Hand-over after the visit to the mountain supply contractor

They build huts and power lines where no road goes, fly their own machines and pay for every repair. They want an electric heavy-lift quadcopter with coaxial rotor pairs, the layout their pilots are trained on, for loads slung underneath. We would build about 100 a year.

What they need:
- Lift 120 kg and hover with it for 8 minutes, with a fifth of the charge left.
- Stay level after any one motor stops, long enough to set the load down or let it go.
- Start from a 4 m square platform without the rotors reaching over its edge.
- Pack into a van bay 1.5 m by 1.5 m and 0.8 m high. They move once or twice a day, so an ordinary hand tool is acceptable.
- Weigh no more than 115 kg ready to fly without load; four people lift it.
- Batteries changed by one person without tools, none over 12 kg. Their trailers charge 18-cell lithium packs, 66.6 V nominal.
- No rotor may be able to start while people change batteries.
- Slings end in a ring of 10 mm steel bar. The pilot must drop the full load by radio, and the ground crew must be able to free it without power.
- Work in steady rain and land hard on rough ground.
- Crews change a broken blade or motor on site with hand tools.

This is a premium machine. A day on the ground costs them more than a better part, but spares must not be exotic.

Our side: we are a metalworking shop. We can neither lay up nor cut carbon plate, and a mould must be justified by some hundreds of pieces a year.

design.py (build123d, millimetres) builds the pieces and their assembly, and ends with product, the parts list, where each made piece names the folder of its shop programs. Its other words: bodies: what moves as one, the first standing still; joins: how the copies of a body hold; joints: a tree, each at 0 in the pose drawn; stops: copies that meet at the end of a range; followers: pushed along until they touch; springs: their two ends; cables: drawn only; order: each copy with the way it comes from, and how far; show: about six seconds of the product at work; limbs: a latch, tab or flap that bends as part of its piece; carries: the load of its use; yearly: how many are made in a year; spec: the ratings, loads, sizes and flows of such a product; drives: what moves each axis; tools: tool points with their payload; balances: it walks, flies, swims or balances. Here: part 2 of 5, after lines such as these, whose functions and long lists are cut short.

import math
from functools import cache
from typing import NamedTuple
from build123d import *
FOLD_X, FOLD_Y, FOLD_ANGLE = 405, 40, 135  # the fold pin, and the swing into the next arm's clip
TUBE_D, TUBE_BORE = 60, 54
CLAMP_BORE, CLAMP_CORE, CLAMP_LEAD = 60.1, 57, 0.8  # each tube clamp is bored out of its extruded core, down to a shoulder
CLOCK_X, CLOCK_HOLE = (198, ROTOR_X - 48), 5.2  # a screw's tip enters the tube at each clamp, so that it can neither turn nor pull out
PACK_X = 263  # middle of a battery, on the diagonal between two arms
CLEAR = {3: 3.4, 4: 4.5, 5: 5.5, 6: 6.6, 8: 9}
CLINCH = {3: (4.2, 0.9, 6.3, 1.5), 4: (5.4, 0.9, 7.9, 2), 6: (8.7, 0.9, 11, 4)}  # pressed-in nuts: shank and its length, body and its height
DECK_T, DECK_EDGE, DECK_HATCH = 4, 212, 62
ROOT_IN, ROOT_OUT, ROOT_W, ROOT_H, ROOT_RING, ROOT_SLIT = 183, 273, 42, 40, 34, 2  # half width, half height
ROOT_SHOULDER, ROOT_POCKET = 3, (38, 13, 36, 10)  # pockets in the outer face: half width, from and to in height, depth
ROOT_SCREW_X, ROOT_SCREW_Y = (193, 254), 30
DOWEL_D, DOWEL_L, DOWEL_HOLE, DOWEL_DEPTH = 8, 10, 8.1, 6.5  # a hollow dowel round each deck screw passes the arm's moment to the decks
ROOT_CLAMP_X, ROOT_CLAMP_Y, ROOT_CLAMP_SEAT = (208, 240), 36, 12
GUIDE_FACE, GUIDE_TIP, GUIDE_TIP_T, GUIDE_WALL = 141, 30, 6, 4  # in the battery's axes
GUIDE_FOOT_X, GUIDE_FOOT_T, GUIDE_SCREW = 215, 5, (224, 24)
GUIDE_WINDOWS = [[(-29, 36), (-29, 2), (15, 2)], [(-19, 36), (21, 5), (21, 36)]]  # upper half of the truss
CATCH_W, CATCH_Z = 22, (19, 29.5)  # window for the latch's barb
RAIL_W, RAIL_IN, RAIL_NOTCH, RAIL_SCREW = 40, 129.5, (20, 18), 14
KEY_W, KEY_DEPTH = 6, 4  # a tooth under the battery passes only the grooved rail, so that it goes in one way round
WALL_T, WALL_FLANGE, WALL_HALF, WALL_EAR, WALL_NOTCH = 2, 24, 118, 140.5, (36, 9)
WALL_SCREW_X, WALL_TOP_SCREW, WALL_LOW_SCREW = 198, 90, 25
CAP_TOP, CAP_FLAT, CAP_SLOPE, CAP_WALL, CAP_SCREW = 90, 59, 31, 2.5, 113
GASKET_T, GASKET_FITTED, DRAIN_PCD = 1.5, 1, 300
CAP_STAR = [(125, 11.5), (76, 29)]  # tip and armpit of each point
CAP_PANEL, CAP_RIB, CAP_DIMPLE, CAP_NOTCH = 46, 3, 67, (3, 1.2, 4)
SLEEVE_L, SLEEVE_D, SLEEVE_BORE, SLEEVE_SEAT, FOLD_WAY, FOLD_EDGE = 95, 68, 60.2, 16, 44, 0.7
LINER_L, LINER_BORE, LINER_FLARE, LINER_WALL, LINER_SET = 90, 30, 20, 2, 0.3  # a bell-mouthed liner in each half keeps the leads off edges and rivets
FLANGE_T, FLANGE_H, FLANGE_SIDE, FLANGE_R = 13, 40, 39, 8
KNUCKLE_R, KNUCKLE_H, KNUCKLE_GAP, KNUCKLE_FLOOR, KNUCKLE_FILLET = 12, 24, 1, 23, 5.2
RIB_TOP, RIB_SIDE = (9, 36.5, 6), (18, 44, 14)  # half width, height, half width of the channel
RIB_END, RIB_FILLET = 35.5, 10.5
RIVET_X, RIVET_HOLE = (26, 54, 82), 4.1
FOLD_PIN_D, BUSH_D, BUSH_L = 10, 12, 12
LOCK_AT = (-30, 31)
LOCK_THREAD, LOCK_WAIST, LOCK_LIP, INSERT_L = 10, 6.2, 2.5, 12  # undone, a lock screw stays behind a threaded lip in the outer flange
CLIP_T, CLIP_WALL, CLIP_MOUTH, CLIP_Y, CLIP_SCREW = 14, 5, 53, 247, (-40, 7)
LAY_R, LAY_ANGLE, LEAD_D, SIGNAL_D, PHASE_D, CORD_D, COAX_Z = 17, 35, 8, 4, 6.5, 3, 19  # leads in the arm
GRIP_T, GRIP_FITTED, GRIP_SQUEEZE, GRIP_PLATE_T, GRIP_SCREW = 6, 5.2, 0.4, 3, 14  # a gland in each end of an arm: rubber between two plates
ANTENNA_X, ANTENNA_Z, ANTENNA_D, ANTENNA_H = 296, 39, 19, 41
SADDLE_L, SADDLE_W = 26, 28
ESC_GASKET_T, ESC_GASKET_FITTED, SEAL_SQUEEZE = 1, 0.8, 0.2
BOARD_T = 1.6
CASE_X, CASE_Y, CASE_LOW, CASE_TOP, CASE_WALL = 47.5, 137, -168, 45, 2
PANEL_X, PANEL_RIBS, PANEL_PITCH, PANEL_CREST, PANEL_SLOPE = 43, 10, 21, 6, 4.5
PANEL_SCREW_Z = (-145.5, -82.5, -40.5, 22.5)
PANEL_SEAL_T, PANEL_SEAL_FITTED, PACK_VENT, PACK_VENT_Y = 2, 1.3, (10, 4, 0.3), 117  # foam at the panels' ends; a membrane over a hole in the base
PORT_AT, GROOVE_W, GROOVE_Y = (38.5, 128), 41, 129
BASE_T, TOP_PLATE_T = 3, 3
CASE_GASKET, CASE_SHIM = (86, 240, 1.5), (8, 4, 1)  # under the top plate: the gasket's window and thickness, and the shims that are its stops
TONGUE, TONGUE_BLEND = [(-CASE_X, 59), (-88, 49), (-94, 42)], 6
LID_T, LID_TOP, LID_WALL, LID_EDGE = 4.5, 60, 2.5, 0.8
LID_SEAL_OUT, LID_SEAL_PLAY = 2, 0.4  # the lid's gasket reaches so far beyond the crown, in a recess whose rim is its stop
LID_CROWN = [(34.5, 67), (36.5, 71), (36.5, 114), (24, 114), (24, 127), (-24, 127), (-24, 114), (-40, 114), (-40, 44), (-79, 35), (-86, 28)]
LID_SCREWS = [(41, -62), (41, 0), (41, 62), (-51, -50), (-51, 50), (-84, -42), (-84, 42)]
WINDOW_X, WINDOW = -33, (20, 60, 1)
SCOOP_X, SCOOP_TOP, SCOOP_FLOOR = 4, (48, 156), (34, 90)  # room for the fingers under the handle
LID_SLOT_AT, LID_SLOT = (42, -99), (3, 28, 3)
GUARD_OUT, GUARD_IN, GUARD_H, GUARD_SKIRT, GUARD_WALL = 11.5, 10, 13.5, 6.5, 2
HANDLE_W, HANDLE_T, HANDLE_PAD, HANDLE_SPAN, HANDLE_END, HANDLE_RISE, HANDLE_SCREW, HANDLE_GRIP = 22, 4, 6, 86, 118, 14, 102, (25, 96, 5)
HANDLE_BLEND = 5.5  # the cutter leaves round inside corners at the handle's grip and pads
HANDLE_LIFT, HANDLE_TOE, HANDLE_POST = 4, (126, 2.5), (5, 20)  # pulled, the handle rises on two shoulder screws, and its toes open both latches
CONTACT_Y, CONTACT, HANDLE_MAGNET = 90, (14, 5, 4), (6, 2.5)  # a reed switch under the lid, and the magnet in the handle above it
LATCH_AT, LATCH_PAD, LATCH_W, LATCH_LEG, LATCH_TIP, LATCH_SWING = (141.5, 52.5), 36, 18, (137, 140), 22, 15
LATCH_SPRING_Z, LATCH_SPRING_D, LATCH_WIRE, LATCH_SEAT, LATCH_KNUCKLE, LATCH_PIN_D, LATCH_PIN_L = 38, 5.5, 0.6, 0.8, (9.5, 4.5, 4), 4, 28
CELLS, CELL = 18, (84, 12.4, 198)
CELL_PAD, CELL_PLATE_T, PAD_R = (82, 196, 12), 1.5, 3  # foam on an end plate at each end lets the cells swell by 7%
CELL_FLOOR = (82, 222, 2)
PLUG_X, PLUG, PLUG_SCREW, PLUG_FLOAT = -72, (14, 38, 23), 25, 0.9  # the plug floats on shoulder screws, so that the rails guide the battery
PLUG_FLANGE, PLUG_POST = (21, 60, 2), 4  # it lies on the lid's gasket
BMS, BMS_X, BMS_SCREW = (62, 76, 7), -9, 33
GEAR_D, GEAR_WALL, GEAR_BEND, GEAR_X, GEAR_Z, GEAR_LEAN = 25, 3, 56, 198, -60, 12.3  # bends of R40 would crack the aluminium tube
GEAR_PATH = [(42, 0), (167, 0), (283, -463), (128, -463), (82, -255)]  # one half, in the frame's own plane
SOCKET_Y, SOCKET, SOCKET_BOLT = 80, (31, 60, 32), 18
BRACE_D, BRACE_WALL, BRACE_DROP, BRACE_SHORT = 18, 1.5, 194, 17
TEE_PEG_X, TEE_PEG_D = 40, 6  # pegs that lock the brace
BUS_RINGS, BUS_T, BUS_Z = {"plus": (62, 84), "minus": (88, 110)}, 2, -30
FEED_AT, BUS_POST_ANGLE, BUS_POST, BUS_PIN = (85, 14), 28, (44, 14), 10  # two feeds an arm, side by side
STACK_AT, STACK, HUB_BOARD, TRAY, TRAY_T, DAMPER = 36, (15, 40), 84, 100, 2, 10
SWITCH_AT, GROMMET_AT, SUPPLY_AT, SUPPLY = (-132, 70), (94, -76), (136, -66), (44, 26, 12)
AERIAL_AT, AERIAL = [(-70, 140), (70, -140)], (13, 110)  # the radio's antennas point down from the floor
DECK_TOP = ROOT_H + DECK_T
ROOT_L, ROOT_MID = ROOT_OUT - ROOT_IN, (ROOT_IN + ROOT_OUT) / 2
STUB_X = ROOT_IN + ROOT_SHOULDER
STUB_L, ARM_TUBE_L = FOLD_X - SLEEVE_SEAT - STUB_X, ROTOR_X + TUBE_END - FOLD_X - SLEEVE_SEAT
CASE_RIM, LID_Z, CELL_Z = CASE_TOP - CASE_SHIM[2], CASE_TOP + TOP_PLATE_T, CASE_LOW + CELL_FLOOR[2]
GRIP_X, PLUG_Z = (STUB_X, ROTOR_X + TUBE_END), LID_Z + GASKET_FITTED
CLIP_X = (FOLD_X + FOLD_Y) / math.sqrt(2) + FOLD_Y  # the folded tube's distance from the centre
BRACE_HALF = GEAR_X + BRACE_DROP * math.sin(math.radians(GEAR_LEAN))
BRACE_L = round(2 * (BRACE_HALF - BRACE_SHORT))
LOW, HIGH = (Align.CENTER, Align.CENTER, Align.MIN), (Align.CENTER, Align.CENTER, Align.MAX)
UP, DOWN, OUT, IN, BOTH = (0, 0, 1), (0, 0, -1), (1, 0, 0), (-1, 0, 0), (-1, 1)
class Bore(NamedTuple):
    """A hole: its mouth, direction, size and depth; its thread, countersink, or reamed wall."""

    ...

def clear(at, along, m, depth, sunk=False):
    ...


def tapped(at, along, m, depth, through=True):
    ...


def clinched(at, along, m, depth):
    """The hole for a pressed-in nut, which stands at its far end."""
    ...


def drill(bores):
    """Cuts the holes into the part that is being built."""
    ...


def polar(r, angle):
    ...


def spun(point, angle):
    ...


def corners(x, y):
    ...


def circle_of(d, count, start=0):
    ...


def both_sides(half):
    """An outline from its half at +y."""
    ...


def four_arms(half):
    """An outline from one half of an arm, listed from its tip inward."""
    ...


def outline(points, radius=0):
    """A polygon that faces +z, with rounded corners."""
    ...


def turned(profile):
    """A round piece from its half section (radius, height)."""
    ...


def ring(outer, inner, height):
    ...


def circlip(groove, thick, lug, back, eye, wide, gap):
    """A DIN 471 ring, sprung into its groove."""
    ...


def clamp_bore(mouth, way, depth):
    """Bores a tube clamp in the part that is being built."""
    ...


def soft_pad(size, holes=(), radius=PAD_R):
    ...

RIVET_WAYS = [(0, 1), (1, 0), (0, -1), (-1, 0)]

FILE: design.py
def rivet_holes(way, every=False):
    """Four rows of three; on the inner half the clip takes the room of one."""
    return [Bore((way * x, y * SLEEVE_D / 2, z * SLEEVE_D / 2), (0, -y, -z), RIVET_HOLE, 8) for y, z in RIVET_WAYS for x in RIVET_X if every or (way, x, y) != (-1, RIVET_X[0], -1)]


def fold_holes(way):
    holes = rivet_holes(way)
    for s in BOTH:
        lock, room = (LOCK_AT[0], s * LOCK_AT[1]), FLANGE_T - LOCK_LIP
        if way < 0:
            holes += [tapped((0, *lock), IN, 10, FLANGE_T), tapped((CLIP_SCREW[0], -SLEEVE_D / 2, s * CLIP_SCREW[1]), (0, 1, 0), 4, 7)]
        else:
            holes += [Bore((0, *lock), OUT, CLEAR[8], room, through=False), tapped((room, *lock), OUT, 8, LOCK_LIP)]
    return holes + [Bore((0, FOLD_Y, FLANGE_H if way < 0 else KNUCKLE_H), DOWN, FOLD_PIN_D if way < 0 else BUSH_D, 2 * (FLANGE_H if way < 0 else KNUCKLE_H), ream=True)]


@cache
def sleeve_section():
    with BuildSketch() as flat:
        Circle(SLEEVE_D / 2)
        Rectangle(2 * RIB_TOP[0], 2 * RIB_TOP[1])
        with Locations(((RIB_SIDE[1] - FLANGE_SIDE) / 2, 0)):
            Rectangle(RIB_SIDE[1] + FLANGE_SIDE, 2 * RIB_SIDE[0])
        edge = offset(flat.sketch, RIB_FILLET, kind=Kind.INTERSECTION, mode=Mode.PRIVATE)
        add(offset(edge, -RIB_FILLET, kind=Kind.ARC, mode=Mode.PRIVATE))
    return flat.sketch


def flange_section():
    with BuildSketch() as flat:
        add(outline([(-FLANGE_SIDE, -FLANGE_H), (FOLD_Y + KNUCKLE_R, -FLANGE_H), (FOLD_Y + KNUCKLE_R, FLANGE_H), (-FLANGE_SIDE, FLANGE_H)]))
        fillet(flat.vertices().group_by(Axis.X)[0], FLANGE_R)
    return flat.sketch


@cache
def fold_plan(way, blend=KNUCKLE_FILLET):
    """Seen along the pin: flange, knuckle and tapering side ribs."""
    with BuildSketch() as flat:
        start = FLANGE_T + 5
        add(outline([(way * x, y) for x, y in [(0, -FLANGE_SIDE), (start, -FLANGE_SIDE), (SLEEVE_L, -RIB_END), (SLEEVE_L, RIB_END), (start, RIB_SIDE[1]), (0, RIB_SIDE[1])]]))
        with Locations((0, FOLD_Y)):
            Circle(KNUCKLE_R)
        fillet([v for v in flat.vertices() if math.isclose(math.hypot(v.X, v.Y - FOLD_Y), KNUCKLE_R, abs_tol=0.01) and (abs(v.X) < 0.01 or abs(v.Y - RIB_SIDE[1]) < 0.01)], blend)
    return flat.sketch


def fold_notches(way):
    """Room for the other half's knuckles, seen from the joint face."""
    h = KNUCKLE_H + KNUCKLE_GAP
    spans = [(-h, h)] if way < 0 else [(KNUCKLE_H, FLANGE_H + 10), (-FLANGE_H - 10, -KNUCKLE_H)]
    with BuildSketch() as flat:
        for low, high in spans:
            add(outline([(KNUCKLE_FLOOR, low), (FOLD_Y + 25, low), (FOLD_Y + 25, high), (KNUCKLE_FLOOR, high)], 3.2))
    return flat.sketch


NOTCH_DEPTH, CHANNEL_START = FLANGE_T + 0.5, FLANGE_T + 3


def fold_channel(way, half):
    with BuildSketch() as flat:
        with Locations((way * (CHANNEL_START + SLEEVE_L * 0.6), 0)):
            RectangleRounded(SLEEVE_L * 1.2, 2 * half, 5.5)
    return flat.sketch


def fold_half(way):
    with BuildPart() as half:
        with BuildSketch(Plane.YZ):
            add(sleeve_section())
        extrude(amount=way * SLEEVE_L)
        with BuildSketch(Plane.YZ.offset(way * FLANGE_T)):
            add(flange_section())
        extrude(amount=-way * (FLANGE_T + KNUCKLE_R))
        extrude(fold_plan(way), amount=FLANGE_H, both=True, mode=Mode.INTERSECT)
        with BuildSketch(Plane.YZ):
            add(fold_notches(way))
        extrude(amount=NOTCH_DEPTH, both=True, mode=Mode.SUBTRACT)
        for y, z in RIVET_WAYS:  # a channel for each row of rivets
            with BuildSketch(Plane((0, y * SLEEVE_D / 2, z * SLEEVE_D / 2), x_dir=(1, 0, 0), z_dir=(0, y, z))):
                add(fold_channel(way, RIB_TOP[2] if z else RIB_SIDE[2]))
            extrude(amount=RIB_SIDE[1] - SLEEVE_D / 2, mode=Mode.SUBTRACT)
        with Locations(Plane((way * SLEEVE_L, 0, 0), z_dir=(-way, 0, 0))):
            Cylinder(FOLD_WAY / 2, SLEEVE_L, align=LOW, mode=Mode.SUBTRACT)
            Cylinder(SLEEVE_BORE / 2, SLEEVE_L - SLEEVE_SEAT, align=LOW, mode=Mode.SUBTRACT)
            Cone(SLEEVE_BORE / 2 + 0.8, SLEEVE_BORE / 2, 0.8, align=LOW, mode=Mode.SUBTRACT)
        with Locations(Plane((0, 0, 0), z_dir=(way, 0, 0))):  # lead-in for the liner
            Cone(FOLD_WAY / 2 + FOLD_EDGE, FOLD_WAY / 2, FOLD_EDGE, align=LOW, mode=Mode.SUBTRACT)
        drill(fold_holes(way))
    return half.part


def make_inner_fold():
    return fold_half(-1)


def make_outer_fold():
    return fold_half(1)


LINER_R = FOLD_WAY / 2 - 0.12  # room for the glue


def liner_face(inset):
    """The liner's bore, or a face so far behind it: from the mouth over the flare to the throat, and the far end."""
    r, centre = LINER_FLARE - inset, LINER_BORE / 2 + LINER_FLARE
    throat = math.sqrt(LINER_FLARE**2 - (centre - LINER_R + 0.7) ** 2)
    start = math.asin(throat / r) if not inset else math.acos((centre - LINER_R + LINER_WALL + 0.7) / r)
    return [*((centre - r * math.cos(a), throat - r * math.sin(a)) for a in (start, start / 2, 0)), (centre - r - 1.4, LINER_L)]


def liner_room():
    *flare, end = liner_face(0)
    with BuildPart() as room:
        with BuildSketch(Plane.XZ):
            with BuildLine():
                ThreePointArc(*flare)
                Polyline(flare[-1], end, (0, LINER_L), (0, 0), flare[0])
            make_face()
        revolve(axis=Axis.Z)
    return room.part


def make_fold_liner():
    *flare, end = liner_face(LINER_WALL)
    skirt = flare[-1][1]
    with BuildPart() as liner:
        with BuildSketch(Plane.XZ):
            with BuildLine():
                ThreePointArc(*flare)
                Polyline(flare[-1], end, (0, LINER_L), (0, 0), (LINER_R, 0), (LINER_R - 0.15, skirt), (LINER_R - LINER_WALL + 0.15, skirt), (LINER_R - LINER_WALL, flare[0][1]), flare[0])
            make_face()
        revolve(axis=Axis.Z)
        add(liner_room(), mode=Mode.SUBTRACT)
    return liner.part


def make_lock_screw():
    tip, (head, key) = -FLANGE_T - LOCK_THREAD, SOCKET_HEAD[8]
    with BuildPart() as piece:
        add(turned([(0, tip), (3.4, tip), (4, tip + 0.6), (4, -FLANGE_T - 0.9), (LOCK_WAIST / 2, -FLANGE_T), (LOCK_WAIST / 2, 0), (head / 2, 0), (head / 2, 7.2), (head / 2 - 0.7, 8), (0, 8)]))
        with BuildSketch(Plane.XY.offset(8)):
            RegularPolygon(key / 2, 6, major_radius=False)
        extrude(amount=-4.4, mode=Mode.SUBTRACT)
    return piece.part


def make_lock_insert():
    return ring(10, 8, INSERT_L)


FOLD_GROOVE, FOLD_CLIP_Z = 9.6, -FLANGE_H - 1.1


def fold_pin_outside(stock=0):
    r, end = FOLD_PIN_D / 2 - 0.015 + stock, -FLANGE_H - 3
    return [(r - 0.6, end), (r, end + 0.6), (r, FOLD_CLIP_Z), (FOLD_GROOVE / 2, FOLD_CLIP_Z), (FOLD_GROOVE / 2, -FLANGE_H), (r, -FLANGE_H), (r, FLANGE_H), (7, FLANGE_H), (7, FLANGE_H + 1.5), (6.5, FLANGE_H + 2)]


def make_fold_pin():
    profile = fold_pin_outside()
    return turned([(0, profile[0][1]), *profile, (0, profile[-1][1])])


def make_fold_circlip():
    return circlip(FOLD_GROOVE, 1, 3.3, 1.8, 1.5, 3, 2.4)


def make_fold_bush():
    r = FOLD_PIN_D / 2
    return turned([(r, 1 - BUSH_L), (BUSH_D / 2 - 0.2, 1 - BUSH_L), (BUSH_D / 2 + 0.02, 1.6 - BUSH_L), (BUSH_D / 2 + 0.02, 0), (9, 0), (9, 0.95), (r + 0.5, 0.95), (r, 0.45)])


def make_rivet():
    grip = (SLEEVE_D - TUBE_BORE) / 2 + 0.1
    return turned([(0, -grip - 4), (2.1, -grip - 4), (2.9, -grip - 1.6), (2.8, -grip - 0.2), (2, -grip), (2, 0), (4.2, 0), (4.2, 0.6), (2.7, 1.4), (1.2, 1.7), (1.2, 0.5), (0, 0.5)])


def carbon_tube(start, length, way):
    """Roll-wrapped stock tube; its holes are drilled through sleeve and clamp once the arm is aligned, with no program of their own"""
    with BuildPart() as tube:
        with BuildSketch(Plane.YZ.offset(start)):
            Circle(TUBE_D / 2)
            Circle(TUBE_BORE / 2, mode=Mode.SUBTRACT)
        extrude(amount=length)
        drill(rivet_holes(way, every=True))
        if way < 0:
            drill([Bore((ANTENNA_X - FOLD_X, 0, -TUBE_D / 2), UP, 6, 4)])  # a drain or, turned up, the antenna's lead
            drill([Bore((CLOCK_X[0] - FOLD_X, s * TUBE_D / 2, 0), (0, -s, 0), CLOCK_HOLE, 4) for s in BOTH])
        else:
            drill([Bore((CLOCK_X[1] - FOLD_X, 0, -TUBE_D / 2), UP, CLOCK_HOLE, 4)])
    return tube.part


def make_stub_tube():
    return carbon_tube(STUB_X - FOLD_X, STUB_L, -1)


def make_arm_tube():
    return carbon_tube(SLEEVE_SEAT, ARM_TUBE_L, 1)


GRIP_D, GRIP_CAP_D, GRIP_PLATE_D = TUBE_BORE + 0.4, CLAMP_CORE - 0.6, TUBE_BORE - 1
GRIP_LEADS = [*((polar(LAY_R, a), LEAD_D) for a in (LAY_ANGLE, 180 - LAY_ANGLE, 180 + LAY_ANGLE, -LAY_ANGLE)), *(((s * LAY_R, 0), SIGNAL_D) for s in BOTH)]
GRIP_SCREWS = [(0, s * GRIP_SCREW) for s in BOTH]
GRIP_HOLES = [*((at, d - GRIP_SQUEEZE) for at, d in GRIP_LEADS), *((at, 3.2) for at in GRIP_SCREWS), ((0, 0), CORD_D)]  # in the middle, the shock cord or an antenna's lead
GRIP_WAYS = [(at, d + 1) for at, d in [*GRIP_LEADS, ((0, 0), CORD_D)]]
GRIP_THREADS = [tapped((*at, 0), UP, 3, GRIP_PLATE_T) for at in GRIP_SCREWS]


def grip_disc(d, holes):
    with BuildSketch() as flat:
        Circle(d / 2)
        for at, hole in holes:
            with Locations(at):
                Circle(hole / 2, mode=Mode.SUBTRACT)
    return flat.sketch


def make_cable_grip():
    """Squeezed between cap and plate, it swells against every lead and against the tube."""
    with BuildPart() as grip:
        extrude(grip_disc(GRIP_D, GRIP_HOLES), amount=GRIP_T)
    return grip.part


def make_grip_cap():
    """It lies on the end of the tube, which takes the pull of the leads and of the shock cord, knotted behind it."""
    with BuildPart() as cap:
        extrude(grip_disc(GRIP_CAP_D, GRIP_WAYS + [(at, CLEAR[3]) for at in GRIP_SCREWS]), amount=GRIP_PLATE_T)
    return cap.part


def make_grip_plate():
    with BuildPart() as plate:
        extrude(grip_disc(GRIP_PLATE_D, GRIP_WAYS), amount=GRIP_PLATE_T)
        drill(GRIP_THREADS)
    return plate.part


# The clip stands square to the battery's face: z runs along the folded tube, x outward, y up.
CLIP_FOOT = (-47, -19, 6, 26)  # from and to along the sleeve, thickness, width
CLIP_BACK = -SLEEVE_D / 2 - CLIP_FOOT[2]
PRONG_ROOT = (-28, 18)  # the prongs bend from here


def on_clip(x, y):
    """A point of the fold joint's plan in the clip's (x, z)."""
    u, v = spun((FOLD_X + x, y), 45)
    return u - CLIP_X, CLIP_Y - v


def clip_underside():
    """From the heel of the foot, over the flange, to the ring's face."""
    (start, end, *_), flange = CLIP_FOOT, -FLANGE_SIDE - 0.5
    x, z = on_clip(end, flange)
    return [on_clip(start, -SLEEVE_D / 2), on_clip(end, -SLEEVE_D / 2), (x, z), (x + z + CLIP_T / 2, -CLIP_T / 2)]


CLIP_HOLES = [clear((x, s * CLIP_SCREW[1], z), (-1, 0, -1), 4, CLIP_FOOT[2]) for s in BOTH for x, z in [on_clip(CLIP_SCREW[0], CLIP_BACK)]]


def make_arm_clip():
    r, (x, z) = TUBE_D / 2, on_clip(CLIP_FOOT[0], CLIP_BACK)
    lip = math.sqrt(r**2 - (CLIP_MOUTH / 2) ** 2)
    with BuildPart() as clip:
        with BuildSketch(Plane.XY.offset(-CLIP_T / 2)):
            with Locations((-1, 0)):
                Circle(r + CLIP_WALL)
            add(outline(both_sides([(-r, PRONG_ROOT[1] - 1), (-45, CLIP_FOOT[3] / 2), (-80, CLIP_FOOT[3] / 2)])))
            Circle(r + 0.1, mode=Mode.SUBTRACT)
            add(outline(both_sides([(lip - 1, CLIP_MOUTH / 2), (lip + 9, CLIP_MOUTH / 2 + 0.5), (lip + 9, r + 9), (r + 20, r + 9)])), mode=Mode.SUBTRACT)
        extrude(amount=z + CLIP_T)
        with BuildSketch(Plane.XZ):
            add(outline([*clip_underside(), (r, -CLIP_T / 2), (r, CLIP_T / 2), (x + z - CLIP_T / 2, CLIP_T / 2), (x, z)]))
        extrude(amount=TUBE_D, both=True, mode=Mode.INTERSECT)
        drill(CLIP_HOLES)
    return clip.part


SADDLE_HOLE = tapped((0, 0, ANTENNA_Z), DOWN, 8, ANTENNA_Z - TUBE_D / 2 + 1)


def saddle_section():
    with BuildSketch() as flat:
        add(outline([(-SADDLE_W / 2 - 4, 22), (SADDLE_W / 2 + 4, 22), (SADDLE_W / 2 + 4, 29), (ANTENNA_D / 2 + 1, ANTENNA_Z), (-ANTENNA_D / 2 - 1, ANTENNA_Z), (-SADDLE_W / 2 - 4, 29)]))
        Circle(TUBE_D / 2 + 0.05, mode=Mode.SUBTRACT)
    return flat.sketch


def make_antenna_saddle():
    with BuildPart() as saddle:
        with BuildSketch(Plane.YZ):
            add(saddle_section())
        extrude(amount=SADDLE_L / 2, both=True)
        drill([SADDLE_HOLE])
    return saddle.part


def make_antenna():
    r = ANTENNA_D / 2
    return turned([(0, -7), (4, -7), (4, 0), (r, 0), (r, ANTENNA_H - 2), (r - 2, ANTENNA_H), (0, ANTENNA_H)])


# ======== Centre frame ========
ROOT_SCREWS = [(x, s * ROOT_SCREW_Y) for x in ROOT_SCREW_X for s in BOTH]
ROOT_CLOCK = tapped((CLOCK_X[0] - ROOT_MID, -ROOT_W, 0), (0, 1, 0), 5, ROOT_W - TUBE_D / 2 + 0.5)
ROOT_HOLES = [
    ROOT_CLOCK, *(Bore((x - ROOT_MID, y, s * ROOT_H), (0, 0, -s), DOWEL_HOLE, DOWEL_DEPTH, through=False) for x, y in ROOT_SCREWS for s in BOTH),
    *(tapped((x - ROOT_MID, y, s * (ROOT_H - DOWEL_DEPTH)), (0, 0, -s), 5, 12.5, through=False) for x, y in ROOT_SCREWS for s in BOTH),
    *(tapped((GUIDE_SCREW[0] - ROOT_MID, s * ROOT_W, t * GUIDE_SCREW[1]), (0, -s, 0), 5, 9, through=False) for s, t in corners(1, 1)),
    *(Bore((x - ROOT_MID, ROOT_CLAMP_Y, ROOT_H), DOWN, 9, ROOT_H - ROOT_CLAMP_SEAT, through=False) for x in ROOT_CLAMP_X),
    *(clear((x - ROOT_MID, ROOT_CLAMP_Y, ROOT_CLAMP_SEAT), DOWN, 5, ROOT_CLAMP_SEAT - ROOT_SLIT / 2) for x in ROOT_CLAMP_X),
    *(tapped((x - ROOT_MID, ROOT_CLAMP_Y, -ROOT_SLIT / 2), DOWN, 5, 9, through=False) for x in ROOT_CLAMP_X)]


def root_section():
    with BuildSketch() as flat:
        Rectangle(2 * ROOT_W, 2 * ROOT_H)
        chamfer(flat.vertices(), 1)
        Circle(CLAMP_CORE / 2, mode=Mode.SUBTRACT)
    return flat.sketch


def root_pockets():
    half, low, high, _ = ROOT_POCKET
    with BuildSketch() as flat:
        with Locations((0, (low + high) / 2), (0, -(low + high) / 2)):
            Rectangle(2 * half, high - low)
        Rectangle(ROOT_RING, 2 * ROOT_H, mode=Mode.SUBTRACT)
        Circle(ROOT_RING, mode=Mode.SUBTRACT)
        fillet(flat.vertices(), 2.7)
    return flat.sketch


def make_root_block():
    with BuildPart() as block:
        with BuildSketch(Plane.YZ):
            add(root_section())
        extrude(amount=ROOT_L / 2, both=True)
        clamp_bore(ROOT_L / 2, -1, ROOT_L - ROOT_SHOULDER)
        with BuildSketch(Plane.YZ.offset(ROOT_L / 2)):
            add(root_pockets())
        extrude(amount=-ROOT_POCKET[3], mode=Mode.SUBTRACT)
        Box(ROOT_L, ROOT_W, ROOT_SLIT, align=(Align.CENTER, Align.MIN, Align.CENTER), mode=Mode.SUBTRACT)  # the clamp's slit
        drill(ROOT_HOLES)
    return block.part


def make_dowel():
    r, bore = DOWEL_D / 2, CLEAR[5] / 2
    return turned([(bore, 0), (r - 0.4, 0), (r, 0.8), (r, DOWEL_L - 0.8), (r - 0.4, DOWEL_L), (bore, DOWEL_L)])


DECK_SCREW_L = 20


def make_deck_screw():
    with BuildPart() as piece:
        add(screw(f"ISO7380 M5x{DECK_SCREW_L}"))
        add(turned([(2, 0), (5.9, 0), (5.9, 1), (2, 1)]))  # the flange
    return piece.part


def beside_root(x, out):
    """A point that lies so far off a root block's side, in the axes of the battery next to it."""
    u, v = spun((x, -ROOT_W - out), 45)
    return u - PACK_X, v


GUIDE_HEEL = GUIDE_FACE * math.sqrt(2) + ROOT_W + GUIDE_FOOT_T  # where the foot meets the battery's side
GUIDE_FOOT_WAY = spun((0, 1, 0), 45)
GUIDE_HOLES = [tapped((s * RAIL_SCREW, GUIDE_FACE, 0), (0, 1, 0), 4, GUIDE_WALL if s < 0 else 11) for s in BOTH] + [
    clear((*beside_root(GUIDE_SCREW[0], GUIDE_FOOT_T), s * GUIDE_SCREW[1]), GUIDE_FOOT_WAY, 5, GUIDE_FOOT_T) for s in BOTH]


@cache
def guide_section():
    corner, tip = beside_root(ROOT_OUT, 0), (GUIDE_TIP, GUIDE_FACE + GUIDE_TIP_T)
    slope = (corner[1] - tip[1]) / (tip[0] - corner[0])
    inside = lambda x: (x, tip[1] + (tip[0] - x) * slope - GUIDE_WALL)
    with BuildSketch() as flat:
        add(outline([beside_root(GUIDE_FOOT_X, 0), beside_root(GUIDE_FOOT_X, GUIDE_FOOT_T), beside_root(GUIDE_HEEL, GUIDE_FOOT_T), (GUIDE_TIP, GUIDE_FACE), tip, corner]))
        add(outline([(-52, GUIDE_FACE + GUIDE_WALL), (8, GUIDE_FACE + GUIDE_WALL), inside(8), inside(-39)], 1.2), mode=Mode.SUBTRACT)
    return flat.sketch


def guide_windows():
    with BuildSketch() as flat:
        for points in GUIDE_WINDOWS:
            for s in BOTH:
                add(outline([(x, s * z) for x, z in points], 2.7))
    return flat.sketch


def catch_windows():
    with BuildSketch() as flat:
        with Locations((0, sum(CATCH_Z) / 2), (0, -sum(CATCH_Z) / 2)):
            RectangleRounded(CATCH_W + 3, CATCH_Z[1] - CATCH_Z[0], 2.7)
    return flat.sketch


def make_guide_bracket():
    with BuildPart() as bracket:
        extrude(guide_section(), amount=ROOT_H, both=True)
        with BuildSketch(Plane.XZ.offset(-GUIDE_FACE - GUIDE_WALL)):
            add(guide_windows())
        extrude(amount=-25, mode=Mode.SUBTRACT)
        with BuildSketch(Plane.XZ.offset(-GUIDE_FACE)):
            add(catch_windows())
        extrude(amount=-GUIDE_WALL - 0.3, mode=Mode.SUBTRACT)
        drill(GUIDE_HOLES)
    return bracket.part


RAIL_T = GUIDE_FACE - RAIL_IN
RAIL_HOLES = [clear((s * RAIL_SCREW, 0, RAIL_T), DOWN, 4, RAIL_T, sunk=True) for s in BOTH]


def rail_outline():
    half, notch, floor = RAIL_W / 2, RAIL_NOTCH[0] / 2, RAIL_NOTCH[1]
    side = [(half, -ROOT_H), (half, CASE_TOP - 6), (half - 2, CASE_TOP), (notch, CASE_TOP), (notch, floor)]  # lead-in for the battery's groove
    with BuildSketch() as flat:
        add(outline(side + [(-x, y) for x, y in reversed(side)]))
        fillet([v for v in flat.vertices() if v.Y == floor], 4.2)
    return flat.sketch


def make_guide_rail():
    with BuildPart() as rail:
        extrude(rail_outline(), amount=RAIL_T)
        drill(RAIL_HOLES)
    return rail.part


def key_groove():
    with BuildSketch() as flat:
        Rectangle(KEY_W + 2, 2 * CASE_TOP)
    return flat.sketch


def make_key_rail():
    with BuildPart() as rail:
        add(make_guide_rail())
        with BuildSketch(Plane.XY.offset(RAIL_T)):
            add(key_groove())
        extrude(amount=-KEY_DEPTH, mode=Mode.SUBTRACT)
    return rail.part


GEAR_BOLTS = [s * (SOCKET_Y + t * SOCKET_BOLT) for s, t in corners(1, 1)]
GEAR_NUT_HOLES = [clinched((GEAR_X, y, -ROOT_H), UP, 6, WALL_T) for y in GEAR_BOLTS]
WALL_HOLES = [clinched((WALL_SCREW_X, s * y, t * ROOT_H), (0, 0, -t), 4, WALL_T) for s in BOTH for y, t in ((WALL_TOP_SCREW, 1), (WALL_LOW_SCREW, -1))]

SOCKET_FOOT = (14, 22)  # the battery socket's screws: half their distance, and their height
WALL_SOCKET_HOLES = [clear((DECK_EDGE, s * SOCKET_FOOT[0], SOCKET_FOOT[1]), IN, 4, WALL_T) for s in BOTH]


def make_bay_wall():
    with BuildPart() as wall:
        with BuildSketch(Plane.XZ) as section:
            for shrink, mode in ((0, Mode.ADD), (WALL_T, Mode.SUBTRACT)):
                with Locations((DECK_EDGE - shrink, 0)):
                    RectangleRounded(3 * WALL_FLANGE, 2 * (ROOT_H - shrink), 2 * WALL_T - shrink, align=(Align.MAX, Align.CENTER), mode=mode)
            with Locations((DECK_EDGE, 0)):
                Rectangle(WALL_FLANGE, 2 * ROOT_H, align=(Align.MAX, Align.CENTER), mode=Mode.INTERSECT)
        extrude(amount=WALL_HALF, both=True)
        with Locations((DECK_EDGE - WALL_T / 2, 0, 0)):
            Box(WALL_T, 2 * WALL_EAR, 2 * (ROOT_H - 3 * WALL_T))
        with Locations((DECK_EDGE - WALL_NOTCH[1], 0, ROOT_H)):  # room for the battery socket
            Box(WALL_FLANGE, 2 * WALL_NOTCH[0], 2 * WALL_T, align=(Align.MAX, Align.CENTER, Align.CENTER), mode=Mode.SUBTRACT)
        drill(WALL_HOLES + GEAR_NUT_HOLES + WALL_SOCKET_HOLES)
    return wall.part


DIAGONALS, GEAR_SIDES = (45, 135, 225, 315), (135, 315)
SOCKET_X = PACK_X + PLUG_X
BUS_POSTS = circle_of(BUS_RINGS["plus"][1] + BUS_RINGS["minus"][0], 4, BUS_POST_ANGLE)
DOWEL_HOLES = [Bore(spun((*p, DECK_T), 90 * k), DOWN, DOWEL_HOLE, DECK_T) for k in range(4) for p in ROOT_SCREWS]
CAP_NUT_HOLES = [clinched((*p, DECK_T), DOWN, 3, DECK_T) for p in circle_of(2 * CAP_SCREW, 4)]
DECK_HOLES = [clear(spun((WALL_SCREW_X, s * WALL_TOP_SCREW, DECK_T), a), DOWN, 4, DECK_T) for a in DIAGONALS for s in BOTH]
FLOOR_SEATS = [*(clear((*p, 0), UP, 4, DECK_T, sunk=True) for p in corners(STACK_AT, STACK_AT) + BUS_POSTS), *(tapped((*p, 0), UP, 8, DECK_T) for p in AERIAL_AT)]

FLOOR_HOLES = [
    Bore((*SWITCH_AT, 0), UP, 12.2, DECK_T), Bore((*GROMMET_AT, 0), UP, 8, DECK_T),
    *(clear(spun((WALL_SCREW_X, s * WALL_LOW_SCREW, 0), a), UP, 4, DECK_T) for a in DIAGONALS for s in BOTH),
    *(clear(spun((GEAR_X, y, 0), a), UP, 6, DECK_T) for a in GEAR_SIDES for y in GEAR_BOLTS),
    *(Bore((*p, 0), UP, 4.5, DECK_T) for p in circle_of(DRAIN_PCD, 4, 45))]  # drains, through which the barometer breathes too
DECK_WINDOW = (PLUG[0] + 3, PLUG[1] + 3, 3.5)  # over each battery socket


def deck_outline():
    return outline(four_arms([(ROOT_OUT, ROOT_W), spun((DECK_EDGE, -GUIDE_FACE), 45)]), 5)


def deck_openings():
    with BuildSketch() as flat:
        RegularPolygon(DECK_HATCH, 8, major_radius=False, rotation=22.5)
        fillet(flat.vertices(), 8)
        with PolarLocations(SOCKET_X, 4, 45):
            RectangleRounded(*DECK_WINDOW)
    return flat.sketch


def make_top_deck():
    with BuildPart() as deck:
        extrude(deck_outline(), amount=DECK_T)
        extrude(deck_openings(), amount=DECK_T, mode=Mode.SUBTRACT)
        drill(DECK_HOLES + DOWEL_HOLES + CAP_NUT_HOLES)
    return deck.part


def make_bottom_plate():
    with BuildPart() as plate:
        extrude(deck_outline(), amount=DECK_T)
        drill(FLOOR_HOLES + FLOOR_SEATS + DOWEL_HOLES)
    return plate.part


SOCKET_GASKET = (DECK_WINDOW[0] + 12, DECK_WINDOW[1] + 12, GASKET_T)


def make_socket_gasket():
    """A kerb round the socket's window, and a seal under the battery's tongue."""
    with BuildPart() as gasket:
        add(soft_pad(SOCKET_GASKET))
        with BuildSketch():
            RectangleRounded(*DECK_WINDOW)
        extrude(amount=GASKET_T, mode=Mode.SUBTRACT)
    return gasket.part


CAP_Z, CAP_SEAT, CAP_POINT = DECK_TOP + GASKET_FITTED, 6, 104  # the points are solid beyond CAP_POINT


def cap_body(inset):
    """A four-pointed star under an eight-sided roof."""
    slope = math.radians(CAP_SLOPE)
    flat, high = CAP_FLAT - inset * math.tan(slope / 2), CAP_TOP - CAP_Z - inset
    with BuildPart() as body:
        for z, across in ((0, flat + high / math.tan(slope)), (high, flat)):
            with BuildSketch(Plane.XY.offset(z)):
                RegularPolygon(across, 8, major_radius=False, rotation=22.5)
        loft()
        with BuildSketch():
            add(outline(four_arms(CAP_STAR)))
            if inset:
                offset(amount=-inset, kind=Kind.INTERSECTION)
                Rectangle(2 * CAP_POINT, 2 * CAP_POINT, mode=Mode.INTERSECT)
        extrude(amount=high, mode=Mode.INTERSECT)
    return body.part


def make_cap():
    high = CAP_TOP - CAP_Z
    with BuildPart() as cap:
        add(cap_body(0))
        add(cap_body(CAP_WALL), mode=Mode.SUBTRACT)
        with BuildSketch(Plane.XY.offset(high)):  # eight sunk panels between ribs
            RegularPolygon(CAP_PANEL, 8)
            with PolarLocations(0, 4):
                Rectangle(2 * CAP_PANEL, CAP_RIB, mode=Mode.SUBTRACT)
                Rectangle(2 * CAP_PANEL, CAP_RIB, rotation=45, mode=Mode.SUBTRACT)
            Circle(5, mode=Mode.SUBTRACT)
        extrude(amount=-0.9, mode=Mode.SUBTRACT)
        for p in circle_of(2 * CAP_SCREW, 4):
            drill([clear((*p, 0), UP, 3, CAP_SEAT), Bore((*p, CAP_SEAT), UP, 6.4, high)])
        with PolarLocations(sum(CAP_STAR[1]) / math.sqrt(2), 4, 45):  # a notch at the foot of each side
            Box(2 * CAP_NOTCH[1], CAP_NOTCH[0], CAP_NOTCH[2], align=LOW, mode=Mode.SUBTRACT)
        drill([Bore((*p, high), DOWN, 2.5, 6, through=False) for p in circle_of(2 * CAP_DIMPLE, 4, 45)])
    return cap.part


def make_cap_gasket():
    with BuildPart() as gasket:
        with BuildSketch():
            add(outline(four_arms(CAP_STAR), 1))
            add(deck_openings(), mode=Mode.SUBTRACT)
            with Locations(*circle_of(2 * CAP_SCREW, 4)):
                Circle(CLEAR[3] / 2, mode=Mode.SUBTRACT)
        extrude(amount=GASKET_T)
    return gasket.part


# ======== Battery ========
# The case is sealed: foam at the panels' ends and under top plate and lid, sealant on the base and on every screw
CASE_MID, PANEL_HALF = (CASE_LOW + CASE_TOP) / 2, CASE_Y - CASE_WALL - PANEL_SEAL_FITTED
CASE_H = CASE_RIM - CASE_LOW
PANEL_SEAL = (CASE_H, CASE_X - PANEL_X, PANEL_SEAL_T)
PORTS, SIDE_RIB_Y = corners(*PORT_AT), PORT_AT[1] - 4
PANEL_HOLES = [clear((PANEL_X + CASE_WALL, s * PORT_AT[1], z), (-1, 0, 0), 3, CASE_WALL) for s in BOTH for z in PANEL_SCREW_Z]


def panel_section():
    valley, face = PANEL_X + CASE_WALL, []
    for k in range(PANEL_RIBS):
        z = CASE_MID + (k - (PANEL_RIBS - 1) / 2) * PANEL_PITCH
        face += [(valley, z - PANEL_CREST / 2 - PANEL_SLOPE), (CASE_X, z - PANEL_CREST / 2), (CASE_X, z + PANEL_CREST / 2), (valley, z + PANEL_CREST / 2 + PANEL_SLOPE)]
    face = [(valley, CASE_LOW), *face, (valley, CASE_RIM)]
    return outline(face + [(x - CASE_WALL, z) for x, z in reversed(face)])


def make_pack_panel():
    with BuildPart() as panel:
        with BuildSketch(Plane.XZ):
            add(panel_section())
        extrude(amount=PANEL_HALF, both=True)
        drill(PANEL_HOLES)
    return panel.part


def make_panel_seal():
    return soft_pad(PANEL_SEAL, radius=0.5)


SIDE_HOLES = [
    *(tapped((s * PORT_AT[0], PORT_AT[1], z), (0, 0, way), 4, 13) for s in BOTH for z, way in ((CASE_LOW, 1), (CASE_RIM, -1))),
    *(tapped((s * PANEL_X, PORT_AT[1], z), (-s, 0, 0), 3, PANEL_X - PORT_AT[0] + 4) for s in BOTH for z in PANEL_SCREW_Z)]
SIDE_SPRING_SEAT, LATCH_SPRING_SEAT = (Bore((0, y, LATCH_SPRING_Z), (0, s, 0), LATCH_SPRING_D + 0.4, LATCH_SEAT, through=False) for y, s in ((GROOVE_Y, -1), (LATCH_LEG[0], 1)))


@cache
def side_section():
    groove, t = GROOVE_W / 2, CASE_WALL
    half = [(groove, GROOVE_Y), (groove, CASE_Y), (CASE_X, CASE_Y), (CASE_X, CASE_Y - t), (PANEL_X, CASE_Y - t), (PANEL_X, SIDE_RIB_Y),
            (PANEL_X - 2.5, SIDE_RIB_Y), (PANEL_X - 2.5, CASE_Y - t), (groove + t, CASE_Y - t), (groove + t, GROOVE_Y - t)]
    with BuildSketch() as flat:
        add(outline(half + [(-x, y) for x, y in reversed(half)]))
        with Locations(*[(s * PORT_AT[0], PORT_AT[1]) for s in BOTH]):
            Circle(3.9)
            Circle(1.65, mode=Mode.SUBTRACT)  # screw ports
    return flat.sketch


def make_pack_side():
    with BuildPart() as side:
        with BuildSketch(Plane.XY.offset(CASE_LOW)):
            add(side_section())
        extrude(amount=CASE_H)
        drill(SIDE_HOLES + [SIDE_SPRING_SEAT])
    return side.part


def case_outline(notch, tongue=(), radius=1):
    """The case from above, notched at both ends; a tongue blends into its side."""
    with BuildSketch() as flat:
        add(outline(both_sides([(CASE_X, CASE_Y), (notch, CASE_Y), (notch, GROOVE_Y), (-notch, GROOVE_Y), (-notch, CASE_Y), (-CASE_X, CASE_Y), *tongue])))
        if radius:
            fillet([v for v in flat.vertices() if abs(v.Y) >= GROOVE_Y], radius)
        if tongue:
            fillet([v for v in flat.vertices() if abs(v.Y) <= tongue[0][1]], TONGUE_BLEND)
    return flat.sketch


def make_pack_base():
    with BuildPart() as base:
        with BuildSketch():
            add(case_outline(GROOVE_W / 2))
            with Locations((0, GROOVE_Y)):
                RectangleRounded(KEY_W, 2 * KEY_DEPTH, 1)
            with Locations(*PORTS):
                Circle(CLEAR[4] / 2, mode=Mode.SUBTRACT)
            with Locations((0, PACK_VENT_Y)):
                Circle(PACK_VENT[1] / 2, mode=Mode.SUBTRACT)
        extrude(amount=BASE_T)
    return base.part


def make_case_gasket():
    with BuildPart() as gasket:
        with BuildSketch():
            add(case_outline(GROOVE_W / 2))
            RectangleRounded(*CASE_GASKET[:2], PAD_R, mode=Mode.SUBTRACT)
            with Locations(*PORTS):
                Circle(CASE_SHIM[0] / 2, mode=Mode.SUBTRACT)
        extrude(amount=CASE_GASKET[2])
    return gasket.part


def make_case_shim():
    return ring(*CASE_SHIM)


def make_pack_vent():
    with BuildPart() as vent:
        Cylinder(PACK_VENT[0] / 2, PACK_VENT[2], align=LOW)
    return vent.part


LEAD_Y, PLATE_WINDOW_X, PLATE_WINDOW = 70, -3, (64, 56, 6)  # the cells' terminals, under two windows; a third lets the leads up to the plug
HANDLE_NUT_HOLES = [clinched((0, s * HANDLE_SCREW, TOP_PLATE_T), DOWN, 4, TOP_PLATE_T) for s in BOTH]
TOP_PLATE_HOLES = HANDLE_NUT_HOLES + [tapped((*p, TOP_PLATE_T), DOWN, 3, TOP_PLATE_T) for p in LID_SCREWS + [(x, s * y) for s in BOTH for x, y in ((PLUG_X, PLUG_SCREW), (BMS_X, BMS_SCREW))]]


def top_plate_blank():
    with BuildSketch() as flat:
        add(case_outline(LATCH_KNUCKLE[0], TONGUE))
        with Locations(*PORTS):
            Circle(CLEAR[4] / 2, mode=Mode.SUBTRACT)
        with Locations((PLUG_X, 0)):
            RectangleRounded(PLUG[0] + 2 * PLUG_FLOAT + 0.6, PLUG[1] + 2 * PLUG_FLOAT + 0.6, 2, mode=Mode.SUBTRACT)
        with Locations((PLATE_WINDOW_X, -LEAD_Y), (PLATE_WINDOW_X, LEAD_Y)):
            RectangleRounded(PLATE_WINDOW[0], 40, PLATE_WINDOW[2], mode=Mode.SUBTRACT)
        with Locations((PLATE_WINDOW_X, 0)):
            RectangleRounded(*PLATE_WINDOW, mode=Mode.SUBTRACT)
    return flat.sketch


def make_pack_top_plate():
    with BuildPart() as plate:
        extrude(top_plate_blank(), amount=TOP_PLATE_T)
        drill(TOP_PLATE_HOLES)
    return plate.part


LID_H, LID_DRAFT = LID_TOP - LID_Z, 8
LID_PIN_HOLES = [Bore((-LATCH_KNUCKLE[0] - LATCH_KNUCKLE[1] - 1, s * LATCH_AT[0], LATCH_AT[1] - LID_Z), (1, 0, 0), LATCH_PIN_D, 2 * (LATCH_KNUCKLE[0] + LATCH_KNUCKLE[1] + 1), ream=True) for s in BOTH]


def lid_scoop(wall):
    """The scoop under the handle, or the same grown by a wall."""
    with BuildPart() as scoop:
        for z, (across, along) in ((LID_T, SCOOP_FLOOR), (LID_H, SCOOP_TOP)):
            with BuildSketch(Plane.XY.offset(z - wall)):
                with Locations((SCOOP_X, 0)):
                    Rectangle(across + wall, along + wall)
        loft()
    return scoop.part


def crown_outline(grown=0):
    with BuildSketch() as flat:
        add(outline(both_sides(LID_CROWN)))
        if grown:
            offset(amount=grown, kind=Kind.INTERSECTION)
    return flat.sketch


def make_lid_gasket():
    """It covers the windows over the cells' terminals, and is tight round the plug and the posts of handle and plug."""
    with BuildPart() as gasket:
        with BuildSketch() as flat:
            add(crown_outline(LID_SEAL_OUT))
            fillet(flat.vertices(), 1)
            with Locations((PLATE_WINDOW_X, 0)):
                RectangleRounded(*PLATE_WINDOW, mode=Mode.SUBTRACT)
            with Locations((PLUG_X, 0)):
                RectangleRounded(PLUG[0] - 2 * SEAL_SQUEEZE, PLUG[1] - 2 * SEAL_SQUEEZE, 2, mode=Mode.SUBTRACT)
            for x, y, d in ((0, HANDLE_SCREW, HANDLE_POST[0]), (PLUG_X, PLUG_SCREW, PLUG_POST)):
                with Locations((x, -y), (x, y)):
                    Circle(d / 2 - SEAL_SQUEEZE, mode=Mode.SUBTRACT)
        extrude(amount=GASKET_T)
    return gasket.part


def lid_room():
    """The hollow under the crown, less the scoop and the two bosses under the handle, and the gasket's recess."""
    with BuildPart() as room:
        extrude(crown_outline(0.6 - LID_WALL), amount=LID_H - LID_WALL, taper=LID_DRAFT)
        add(lid_scoop(LID_WALL), mode=Mode.SUBTRACT)
        with Locations((0, -HANDLE_SCREW), (0, HANDLE_SCREW)):
            Cone(4.8, 5.2, LID_H - LID_WALL, align=LOW, mode=Mode.SUBTRACT)
        extrude(crown_outline(LID_SEAL_OUT + LID_SEAL_PLAY), amount=GASKET_FITTED)
    return room.part


def lid_moulding():
    inside, wide, r = LATCH_KNUCKLE
    with BuildPart() as crown:
        with BuildSketch(Plane.XY.offset(LID_T)):
            add(crown_outline())
        extrude(amount=LID_H - LID_T, taper=LID_DRAFT)
        fillet(crown.edges().group_by(Axis.Z)[-1], LID_EDGE)
    with BuildPart() as knuckles:  # for the latch pins
        with BuildSketch():
            with Locations(*corners(inside + wide / 2 + 0.3, LATCH_AT[0] - 1)):
                Rectangle(wide, 2 * r + 2)
        extrude(amount=LATCH_AT[1] - LID_Z + r, taper=1.5)
        fillet(knuckles.edges().group_by(Axis.Z)[-1].filter_by(Axis.X), r - 0.5)
    with BuildPart() as lid:
        extrude(case_outline(inside, TONGUE, 0), amount=LID_T, taper=2)
        add([crown.part, knuckles.part])
        add(lid_room(), mode=Mode.SUBTRACT)
        add(lid_scoop(0), mode=Mode.SUBTRACT)
        with Locations((*LID_SLOT_AT, LID_T)):
            Box(*LID_SLOT, align=HIGH, mode=Mode.SUBTRACT)
        with Locations((WINDOW_X, 0, LID_H)):
            Box(WINDOW[0] + 0.4, WINDOW[1] + 0.4, WINDOW[2], align=HIGH, mode=Mode.SUBTRACT)
            Box(WINDOW[0] - 6, WINDOW[1] - 6, LID_WALL, align=HIGH, mode=Mode.SUBTRACT)
        drill([clear((*p, LID_T), DOWN, 3, LID_T) for p in LID_SCREWS] + [clear((*p, LID_T), DOWN, 4, LID_T) for p in PORTS])
        with Locations((0, -HANDLE_SCREW), (0, HANDLE_SCREW)):
            Cone(HANDLE_POST[0] / 2 + 0.2, HANDLE_POST[0] / 2 + 0.4, LID_H, align=LOW, mode=Mode.SUBTRACT)
    return lid.part


def make_pack_lid():
    with BuildPart() as lid:
        add(lid_moulding())
        drill(LID_PIN_HOLES)
    return lid.part


def make_pack_window():
    with BuildPart() as window:
        with BuildSketch():
            RectangleRounded(*WINDOW[:2], 1)
        extrude(amount=WINDOW[2])
    return window.part


def guard_block():
    with BuildPart() as block:
        with BuildSketch(Plane.XY.offset(-GUARD_SKIRT)):
            add(outline([(-GUARD_IN, -GUARD_IN), (GUARD_OUT, -GUARD_IN), (GUARD_OUT, GUARD_OUT), (-GUARD_IN, GUARD_OUT)]))
        extrude(amount=GUARD_SKIRT + GUARD_H, taper=1)
        chamfer(block.edges().group_by(Axis.Z)[-1], 1)
    return block.part


def guard_room():
    """The case's corner, and the hollow round the screw's boss."""
    corner, inner = CASE_Y - PORT_AT[1] + 0.1, GUARD_WALL + 0.2
    with BuildPart() as room:
        with BuildSketch(Plane.XY.offset(-GUARD_SKIRT)):
            add(outline([(-20, -20), (corner + 0.12, -20), (corner + 0.12, corner + 0.12), (-20, corner + 0.12)]))
        extrude(amount=GUARD_SKIRT, taper=1)
        with BuildSketch():
            add(outline([(inner - GUARD_IN, inner - GUARD_IN), (corner - 0.1, inner - GUARD_IN), (corner - 0.1, corner - 0.1), (inner - GUARD_IN, corner - 0.1)]))
        extrude(amount=GUARD_H - GUARD_WALL, taper=1)
        Cone(5.4, 5.7, GUARD_H - GUARD_WALL, align=LOW, mode=Mode.SUBTRACT)
    return room.part


def make_corner_guard():
    with BuildPart() as guard:
        add(guard_block())
        add(guard_room(), mode=Mode.SUBTRACT)
        with Locations((0, 0, GUARD_WALL)):
            Cone(3.7, 3.9, GUARD_H - GUARD_WALL, align=LOW, mode=Mode.SUBTRACT)
        drill([clear((0, 0, 0), UP, 4, GUARD_WALL)])
    return guard.part


def handle_arch(lift, reach):
    """All that lies under the strap's lower face, or that face lifted, seen from the side."""
    with BuildSketch() as flat:
        with BuildLine():
            ThreePointArc((HANDLE_SPAN, lift), (0, HANDLE_RISE + lift), (-HANDLE_SPAN, lift))
            Polyline((-HANDLE_SPAN, lift), (-reach, lift), (-reach, -40), (reach, -40), (reach, lift), (HANDLE_SPAN, lift))
        make_face()
    return flat.sketch


HANDLE_HEAD_Z = CASE_TOP + CLINCH[4][1] + HANDLE_POST[1]  # the shoulder stands on the pressed-in nut
HANDLE_SEAT = HANDLE_HEAD_Z - HANDLE_LIFT - LID_TOP
HANDLE_HOLES = [Bore((0, s * HANDLE_SCREW, HANDLE_PAD), DOWN, HANDLE_POST[0] + 0.6, HANDLE_PAD) for s in BOTH]
HANDLE_RECESSES = [Bore((0, s * HANDLE_SCREW, HANDLE_PAD), DOWN, 10, HANDLE_PAD - HANDLE_SEAT, through=False) for s in BOTH]
HANDLE_MAGNET_SEAT = Bore((0, CONTACT_Y, 0), UP, HANDLE_MAGNET[0] + 0.1, HANDLE_MAGNET[1] + 0.2, through=False)


def handle_section():
    """Grip, strap and end pads from the side, before the toes are cut."""
    toe, (_, long, thick) = HANDLE_TOE[0], HANDLE_GRIP
    with BuildSketch() as flat:
        add(handle_arch(thick, toe))
        Rectangle(long, 2 * (HANDLE_RISE + thick), mode=Mode.INTERSECT)
        add(handle_arch(HANDLE_T, toe))
        with Locations(*[(s * (HANDLE_SPAN + toe) / 2, 0) for s in BOTH]):
            Rectangle(toe - HANDLE_SPAN, HANDLE_PAD, align=(Align.CENTER, Align.MIN))
        offset(amount=HANDLE_BLEND)
        offset(amount=-HANDLE_BLEND)
        add(handle_arch(0, toe + 5), mode=Mode.SUBTRACT)
    return flat.sketch


def make_pack_handle():
    (toe, toe_t), (wide, long, _) = HANDLE_TOE, HANDLE_GRIP
    with BuildPart() as handle:
        with BuildSketch(Plane.YZ):
            add(handle_section())
        extrude(amount=wide / 2, both=True)
        with BuildSketch():
            Rectangle(HANDLE_W, 2 * toe)
            Rectangle(wide, long)
        extrude(amount=2 * HANDLE_RISE, mode=Mode.INTERSECT)
        with Locations(*[(0, s * (HANDLE_END + toe) / 2, toe_t) for s in BOTH]):
            Box(wide, toe - HANDLE_END, HANDLE_PAD, align=LOW, mode=Mode.SUBTRACT)
        drill(HANDLE_HOLES + HANDLE_RECESSES + [HANDLE_MAGNET_SEAT])
    return handle.part


def shoulder_screw(d, length, m, thread_length, head):
    """Its shoulder bears on z = 0."""
    with BuildPart() as piece:
        add(turned([(0, -thread_length), (m / 2, -thread_length), (m / 2, 0), (d / 2, 0), (d / 2, length), (head / 2, length), (head / 2, length + 2), (0, length + 2)]))
        with BuildSketch(Plane.XY.offset(length + 2)):
            RegularPolygon(SUNK_KEY[m] / 2, 6, major_radius=False)
        extrude(amount=-1.6, mode=Mode.SUBTRACT)
    return piece.part


def make_handle_screw():
    return shoulder_screw(*HANDLE_POST, 4, 6, 9)


def make_plug_screw():
    return shoulder_screw(PLUG_POST, GASKET_FITTED + PLUG_FLANGE[2], 3, TOP_PLATE_T, 8)


def make_handle_contact():
    """It hangs under the lid's roof, and is closed while the handle lies on the lid."""
    with BuildPart() as contact:
        Box(*CONTACT, align=HIGH)
    return contact.part


def make_handle_magnet():
    with BuildPart() as magnet:
        Cylinder(HANDLE_MAGNET[0] / 2, HANDLE_MAGNET[1], align=LOW)
    return magnet.part


LATCH_BARB = CATCH_Z[1] - 0.3
LATCH_PIVOT = Bore((-LATCH_W / 2, *LATCH_AT), (1, 0, 0), LATCH_PIN_D + 0.2, LATCH_W)


def latch_section():
    (y, z), (back, front), (toe, toe_t) = LATCH_AT, LATCH_LEG, HANDLE_TOE
    with BuildSketch() as flat:
        add(outline([(back, LATCH_TIP), (front, LATCH_TIP), (GUIDE_FACE + 2.5, LATCH_BARB - 1.2), (GUIDE_FACE + 2.5, LATCH_BARB), (front, LATCH_BARB), (front, z), (y + 2, z),
                     (y + 2, LID_TOP + 4.5), (y, LID_TOP + 6), (HANDLE_END + 3, LID_TOP + 6), (HANDLE_END + 3, LID_TOP + toe_t), (toe + 2, LID_TOP + toe_t), (toe + 5, LID_TOP), (back, LID_TOP)]))
        with Locations((y, z)):
            Circle(LATCH_KNUCKLE[2])
    return flat.sketch


def make_latch():
    with BuildPart() as latch:
        with BuildSketch(Plane.YZ):
            add(latch_section())
        extrude(amount=LATCH_PAD / 2, both=True)
        with BuildSketch(Plane.XZ):
            add(latch_flanks())
        extrude(amount=-LATCH_AT[0] - 10, mode=Mode.SUBTRACT)
        drill([LATCH_SPRING_SEAT, LATCH_PIVOT])
    return latch.part


def latch_flanks():
    """What is milled off beside the leg, under the finger pad."""
    with BuildSketch() as flat:
        for s in BOTH:
            add(outline([(s * LATCH_W / 2, 0), (s * LATCH_PAD, 0), (s * LATCH_PAD, LID_TOP), (s * LATCH_W / 2, LID_TOP)], 3.2))
    return flat.sketch


LATCH_SPRING_L = LATCH_LEG[0] - GROOVE_Y + 2 * LATCH_SEAT


def make_latch_spring():
    return ring(LATCH_SPRING_D, LATCH_SPRING_D - 2 * LATCH_WIRE, LATCH_SPRING_L)


def make_latch_pin():
    r = LATCH_PIN_D / 2
    return turned([(0, 0), (r - 0.3, 0), (r, 0.6), (r, LATCH_PIN_L / 2), (r + 0.04, LATCH_PIN_L - 0.6), (r - 0.3, LATCH_PIN_L), (0, LATCH_PIN_L)])  # the grooved half bites


def make_cell_stack():
    wide, thick, high = CELL
    with BuildPart() as stack:
        with BuildSketch():
            Rectangle(wide - 2, CELLS * thick)
            with GridLocations(0, thick, 1, CELLS):
                Rectangle(wide, thick - 1)
        extrude(amount=high)
        with Locations((0, 0, high)):
            Box(wide - 22, CELLS * thick - 10, 4, align=LOW)  # tab board with the balance leads
            with Locations((0, -LEAD_Y), (0, LEAD_Y)):
                Box(20, 14, 8, align=LOW)  # terminals
    return stack.part


def make_cell_pad():
    return soft_pad(CELL_PAD)


def make_cell_floor():
    return soft_pad(CELL_FLOOR)


def make_cell_end_plate():
    return soft_pad((CELL[0], CELL[2], CELL_PLATE_T))


def make_pack_manager():
    with BuildPart() as unit:
        Box(*BMS[:2], BOARD_T, align=LOW)
        Box(BMS[0] - 4, 2 * BMS_SCREW - 12, BMS[2], align=LOW)  # switches and gauge under one shield
        drill([clear((0, s * BMS_SCREW, 0), UP, 3, BOARD_T) for s in BOTH])
    return unit.part


def make_pack_plug():
    with BuildPart() as plug:
        with BuildSketch():
            RectangleRounded(*PLUG[:2], 2)
        extrude(amount=-PLUG[2])
        chamfer(plug.edges().group_by(Axis.Z)[0], 1.5)
        with BuildSketch():
            RectangleRounded(*PLUG_FLANGE[:2], 6)
        extrude(amount=PLUG_FLANGE[2])
        Box(PLUG[0], PLUG[1], 7, align=LOW)
        drill([Bore((0, s * PLUG_SCREW, 0), UP, PLUG_POST + 2 * PLUG_FLOAT, PLUG_FLANGE[2]) for s in BOTH])
    return plug.part


PACK_SOCKET_H = 32
PACK_SOCKET_HOLES = [tapped((DECK_EDGE - WALL_T - SOCKET_X, s * SOCKET_FOOT[0], SOCKET_FOOT[1] - ROOT_H), IN, 4, 8, through=False) for s in BOTH]


def make_pack_socket():
    with BuildPart() as socket:
        Box(PLUG[0] + 8, PLUG[1] + 6, PACK_SOCKET_H, align=HIGH)
        with Locations((0, 0, SOCKET_FOOT[1] - ROOT_H)):  # its foot on the bay wall
            Box(DECK_EDGE - WALL_T - SOCKET_X, PLUG[1] + 6, 24, align=(Align.MIN, Align.CENTER, Align.CENTER))
        with BuildSketch():
            RectangleRounded(PLUG[0] + 0.6, PLUG[1] + 0.6, 2)
        extrude(amount=PLUG_Z - PLUG[2] - ROOT_H - 0.5, mode=Mode.SUBTRACT)
        drill([*PACK_SOCKET_HOLES, Bore((0, 0, 0), DOWN, 4, PACK_SOCKET_H)])  # the last is a drain
    return socket.part


# ======== Landing gear ========
GEAR_POINTS = [(-x, y) for x, y in GEAR_PATH] + GEAR_PATH[::-1]
GEAR_UP = (0, *polar(1, GEAR_LEAN))  # the upright, in the frame's leaning axes
GEAR_HOLES = [clear((y, GEAR_UP[1] * GEAR_D / 2, GEAR_UP[2] * GEAR_D / 2), (0, -GEAR_UP[1], -GEAR_UP[2]), 6, GEAR_D) for y in GEAR_BOLTS]


def make_gear_frame():
    with BuildPart() as frame:
        with BuildLine() as path:
            FilletPolyline(*GEAR_POINTS, radius=GEAR_BEND)
        with BuildSketch(Plane.YZ.offset(GEAR_POINTS[0][0])):
            Circle(GEAR_D / 2)
            Circle(GEAR_D / 2 - GEAR_WALL, mode=Mode.SUBTRACT)
        sweep(path=path.wire())
        drill(GEAR_HOLES)
    return frame.part


SOCKET_HOLES = [clear((0, s * SOCKET_BOLT, SOCKET[2] / 2), DOWN, 6, SOCKET[2]) for s in BOTH]


def socket_section():
    with BuildSketch() as flat:
        Rectangle(SOCKET[0], SOCKET[2])
        chamfer(flat.vertices().group_by(Axis.Y)[0], 7)
        Circle(GEAR_D / 2 + 0.15, mode=Mode.SUBTRACT)
    return flat.sketch


def make_leg_socket():
    with BuildPart() as socket:
        with BuildSketch(Plane.XZ):
            add(socket_section())
        extrude(amount=SOCKET[1] / 2, both=True)
        drill(SOCKET_HOLES)
    return socket.part


def make_tube_plug():
    r, ribs = GEAR_D / 2, [13 * (k + 1) / 4.6 for k in range(4)]
    rib, sleeve = r - GEAR_WALL + 0.04, r - GEAR_WALL - 1.2
    return turned([(0, 4), (r - 1.6, 4), (r, 2.4), (r, 0), (sleeve, 0), *(p for z in ribs for p in ((sleeve, 0.9 - z), (rib, 0.9 - z), (rib, -z), (sleeve, -z))),
                   (sleeve, -13), (sleeve - 1.6, -13), (sleeve - 1.6, 0), (0, 0)])


BRACE_HOLES = [Bore((BRACE_D / 2, 0, BRACE_L / 2 + s * (BRACE_HALF - TEE_PEG_X)), IN, TEE_PEG_D + 0.4, BRACE_D) for s in BOTH]


def make_gear_brace():
    with BuildPart() as brace:
        add(ring(BRACE_D, BRACE_D - 2 * BRACE_WALL, BRACE_L))
        drill(BRACE_HOLES)
    return brace.part


TEE_LUG, TEE_BOSS = 6, 10  # the ears for the screws' heads, and for their threads
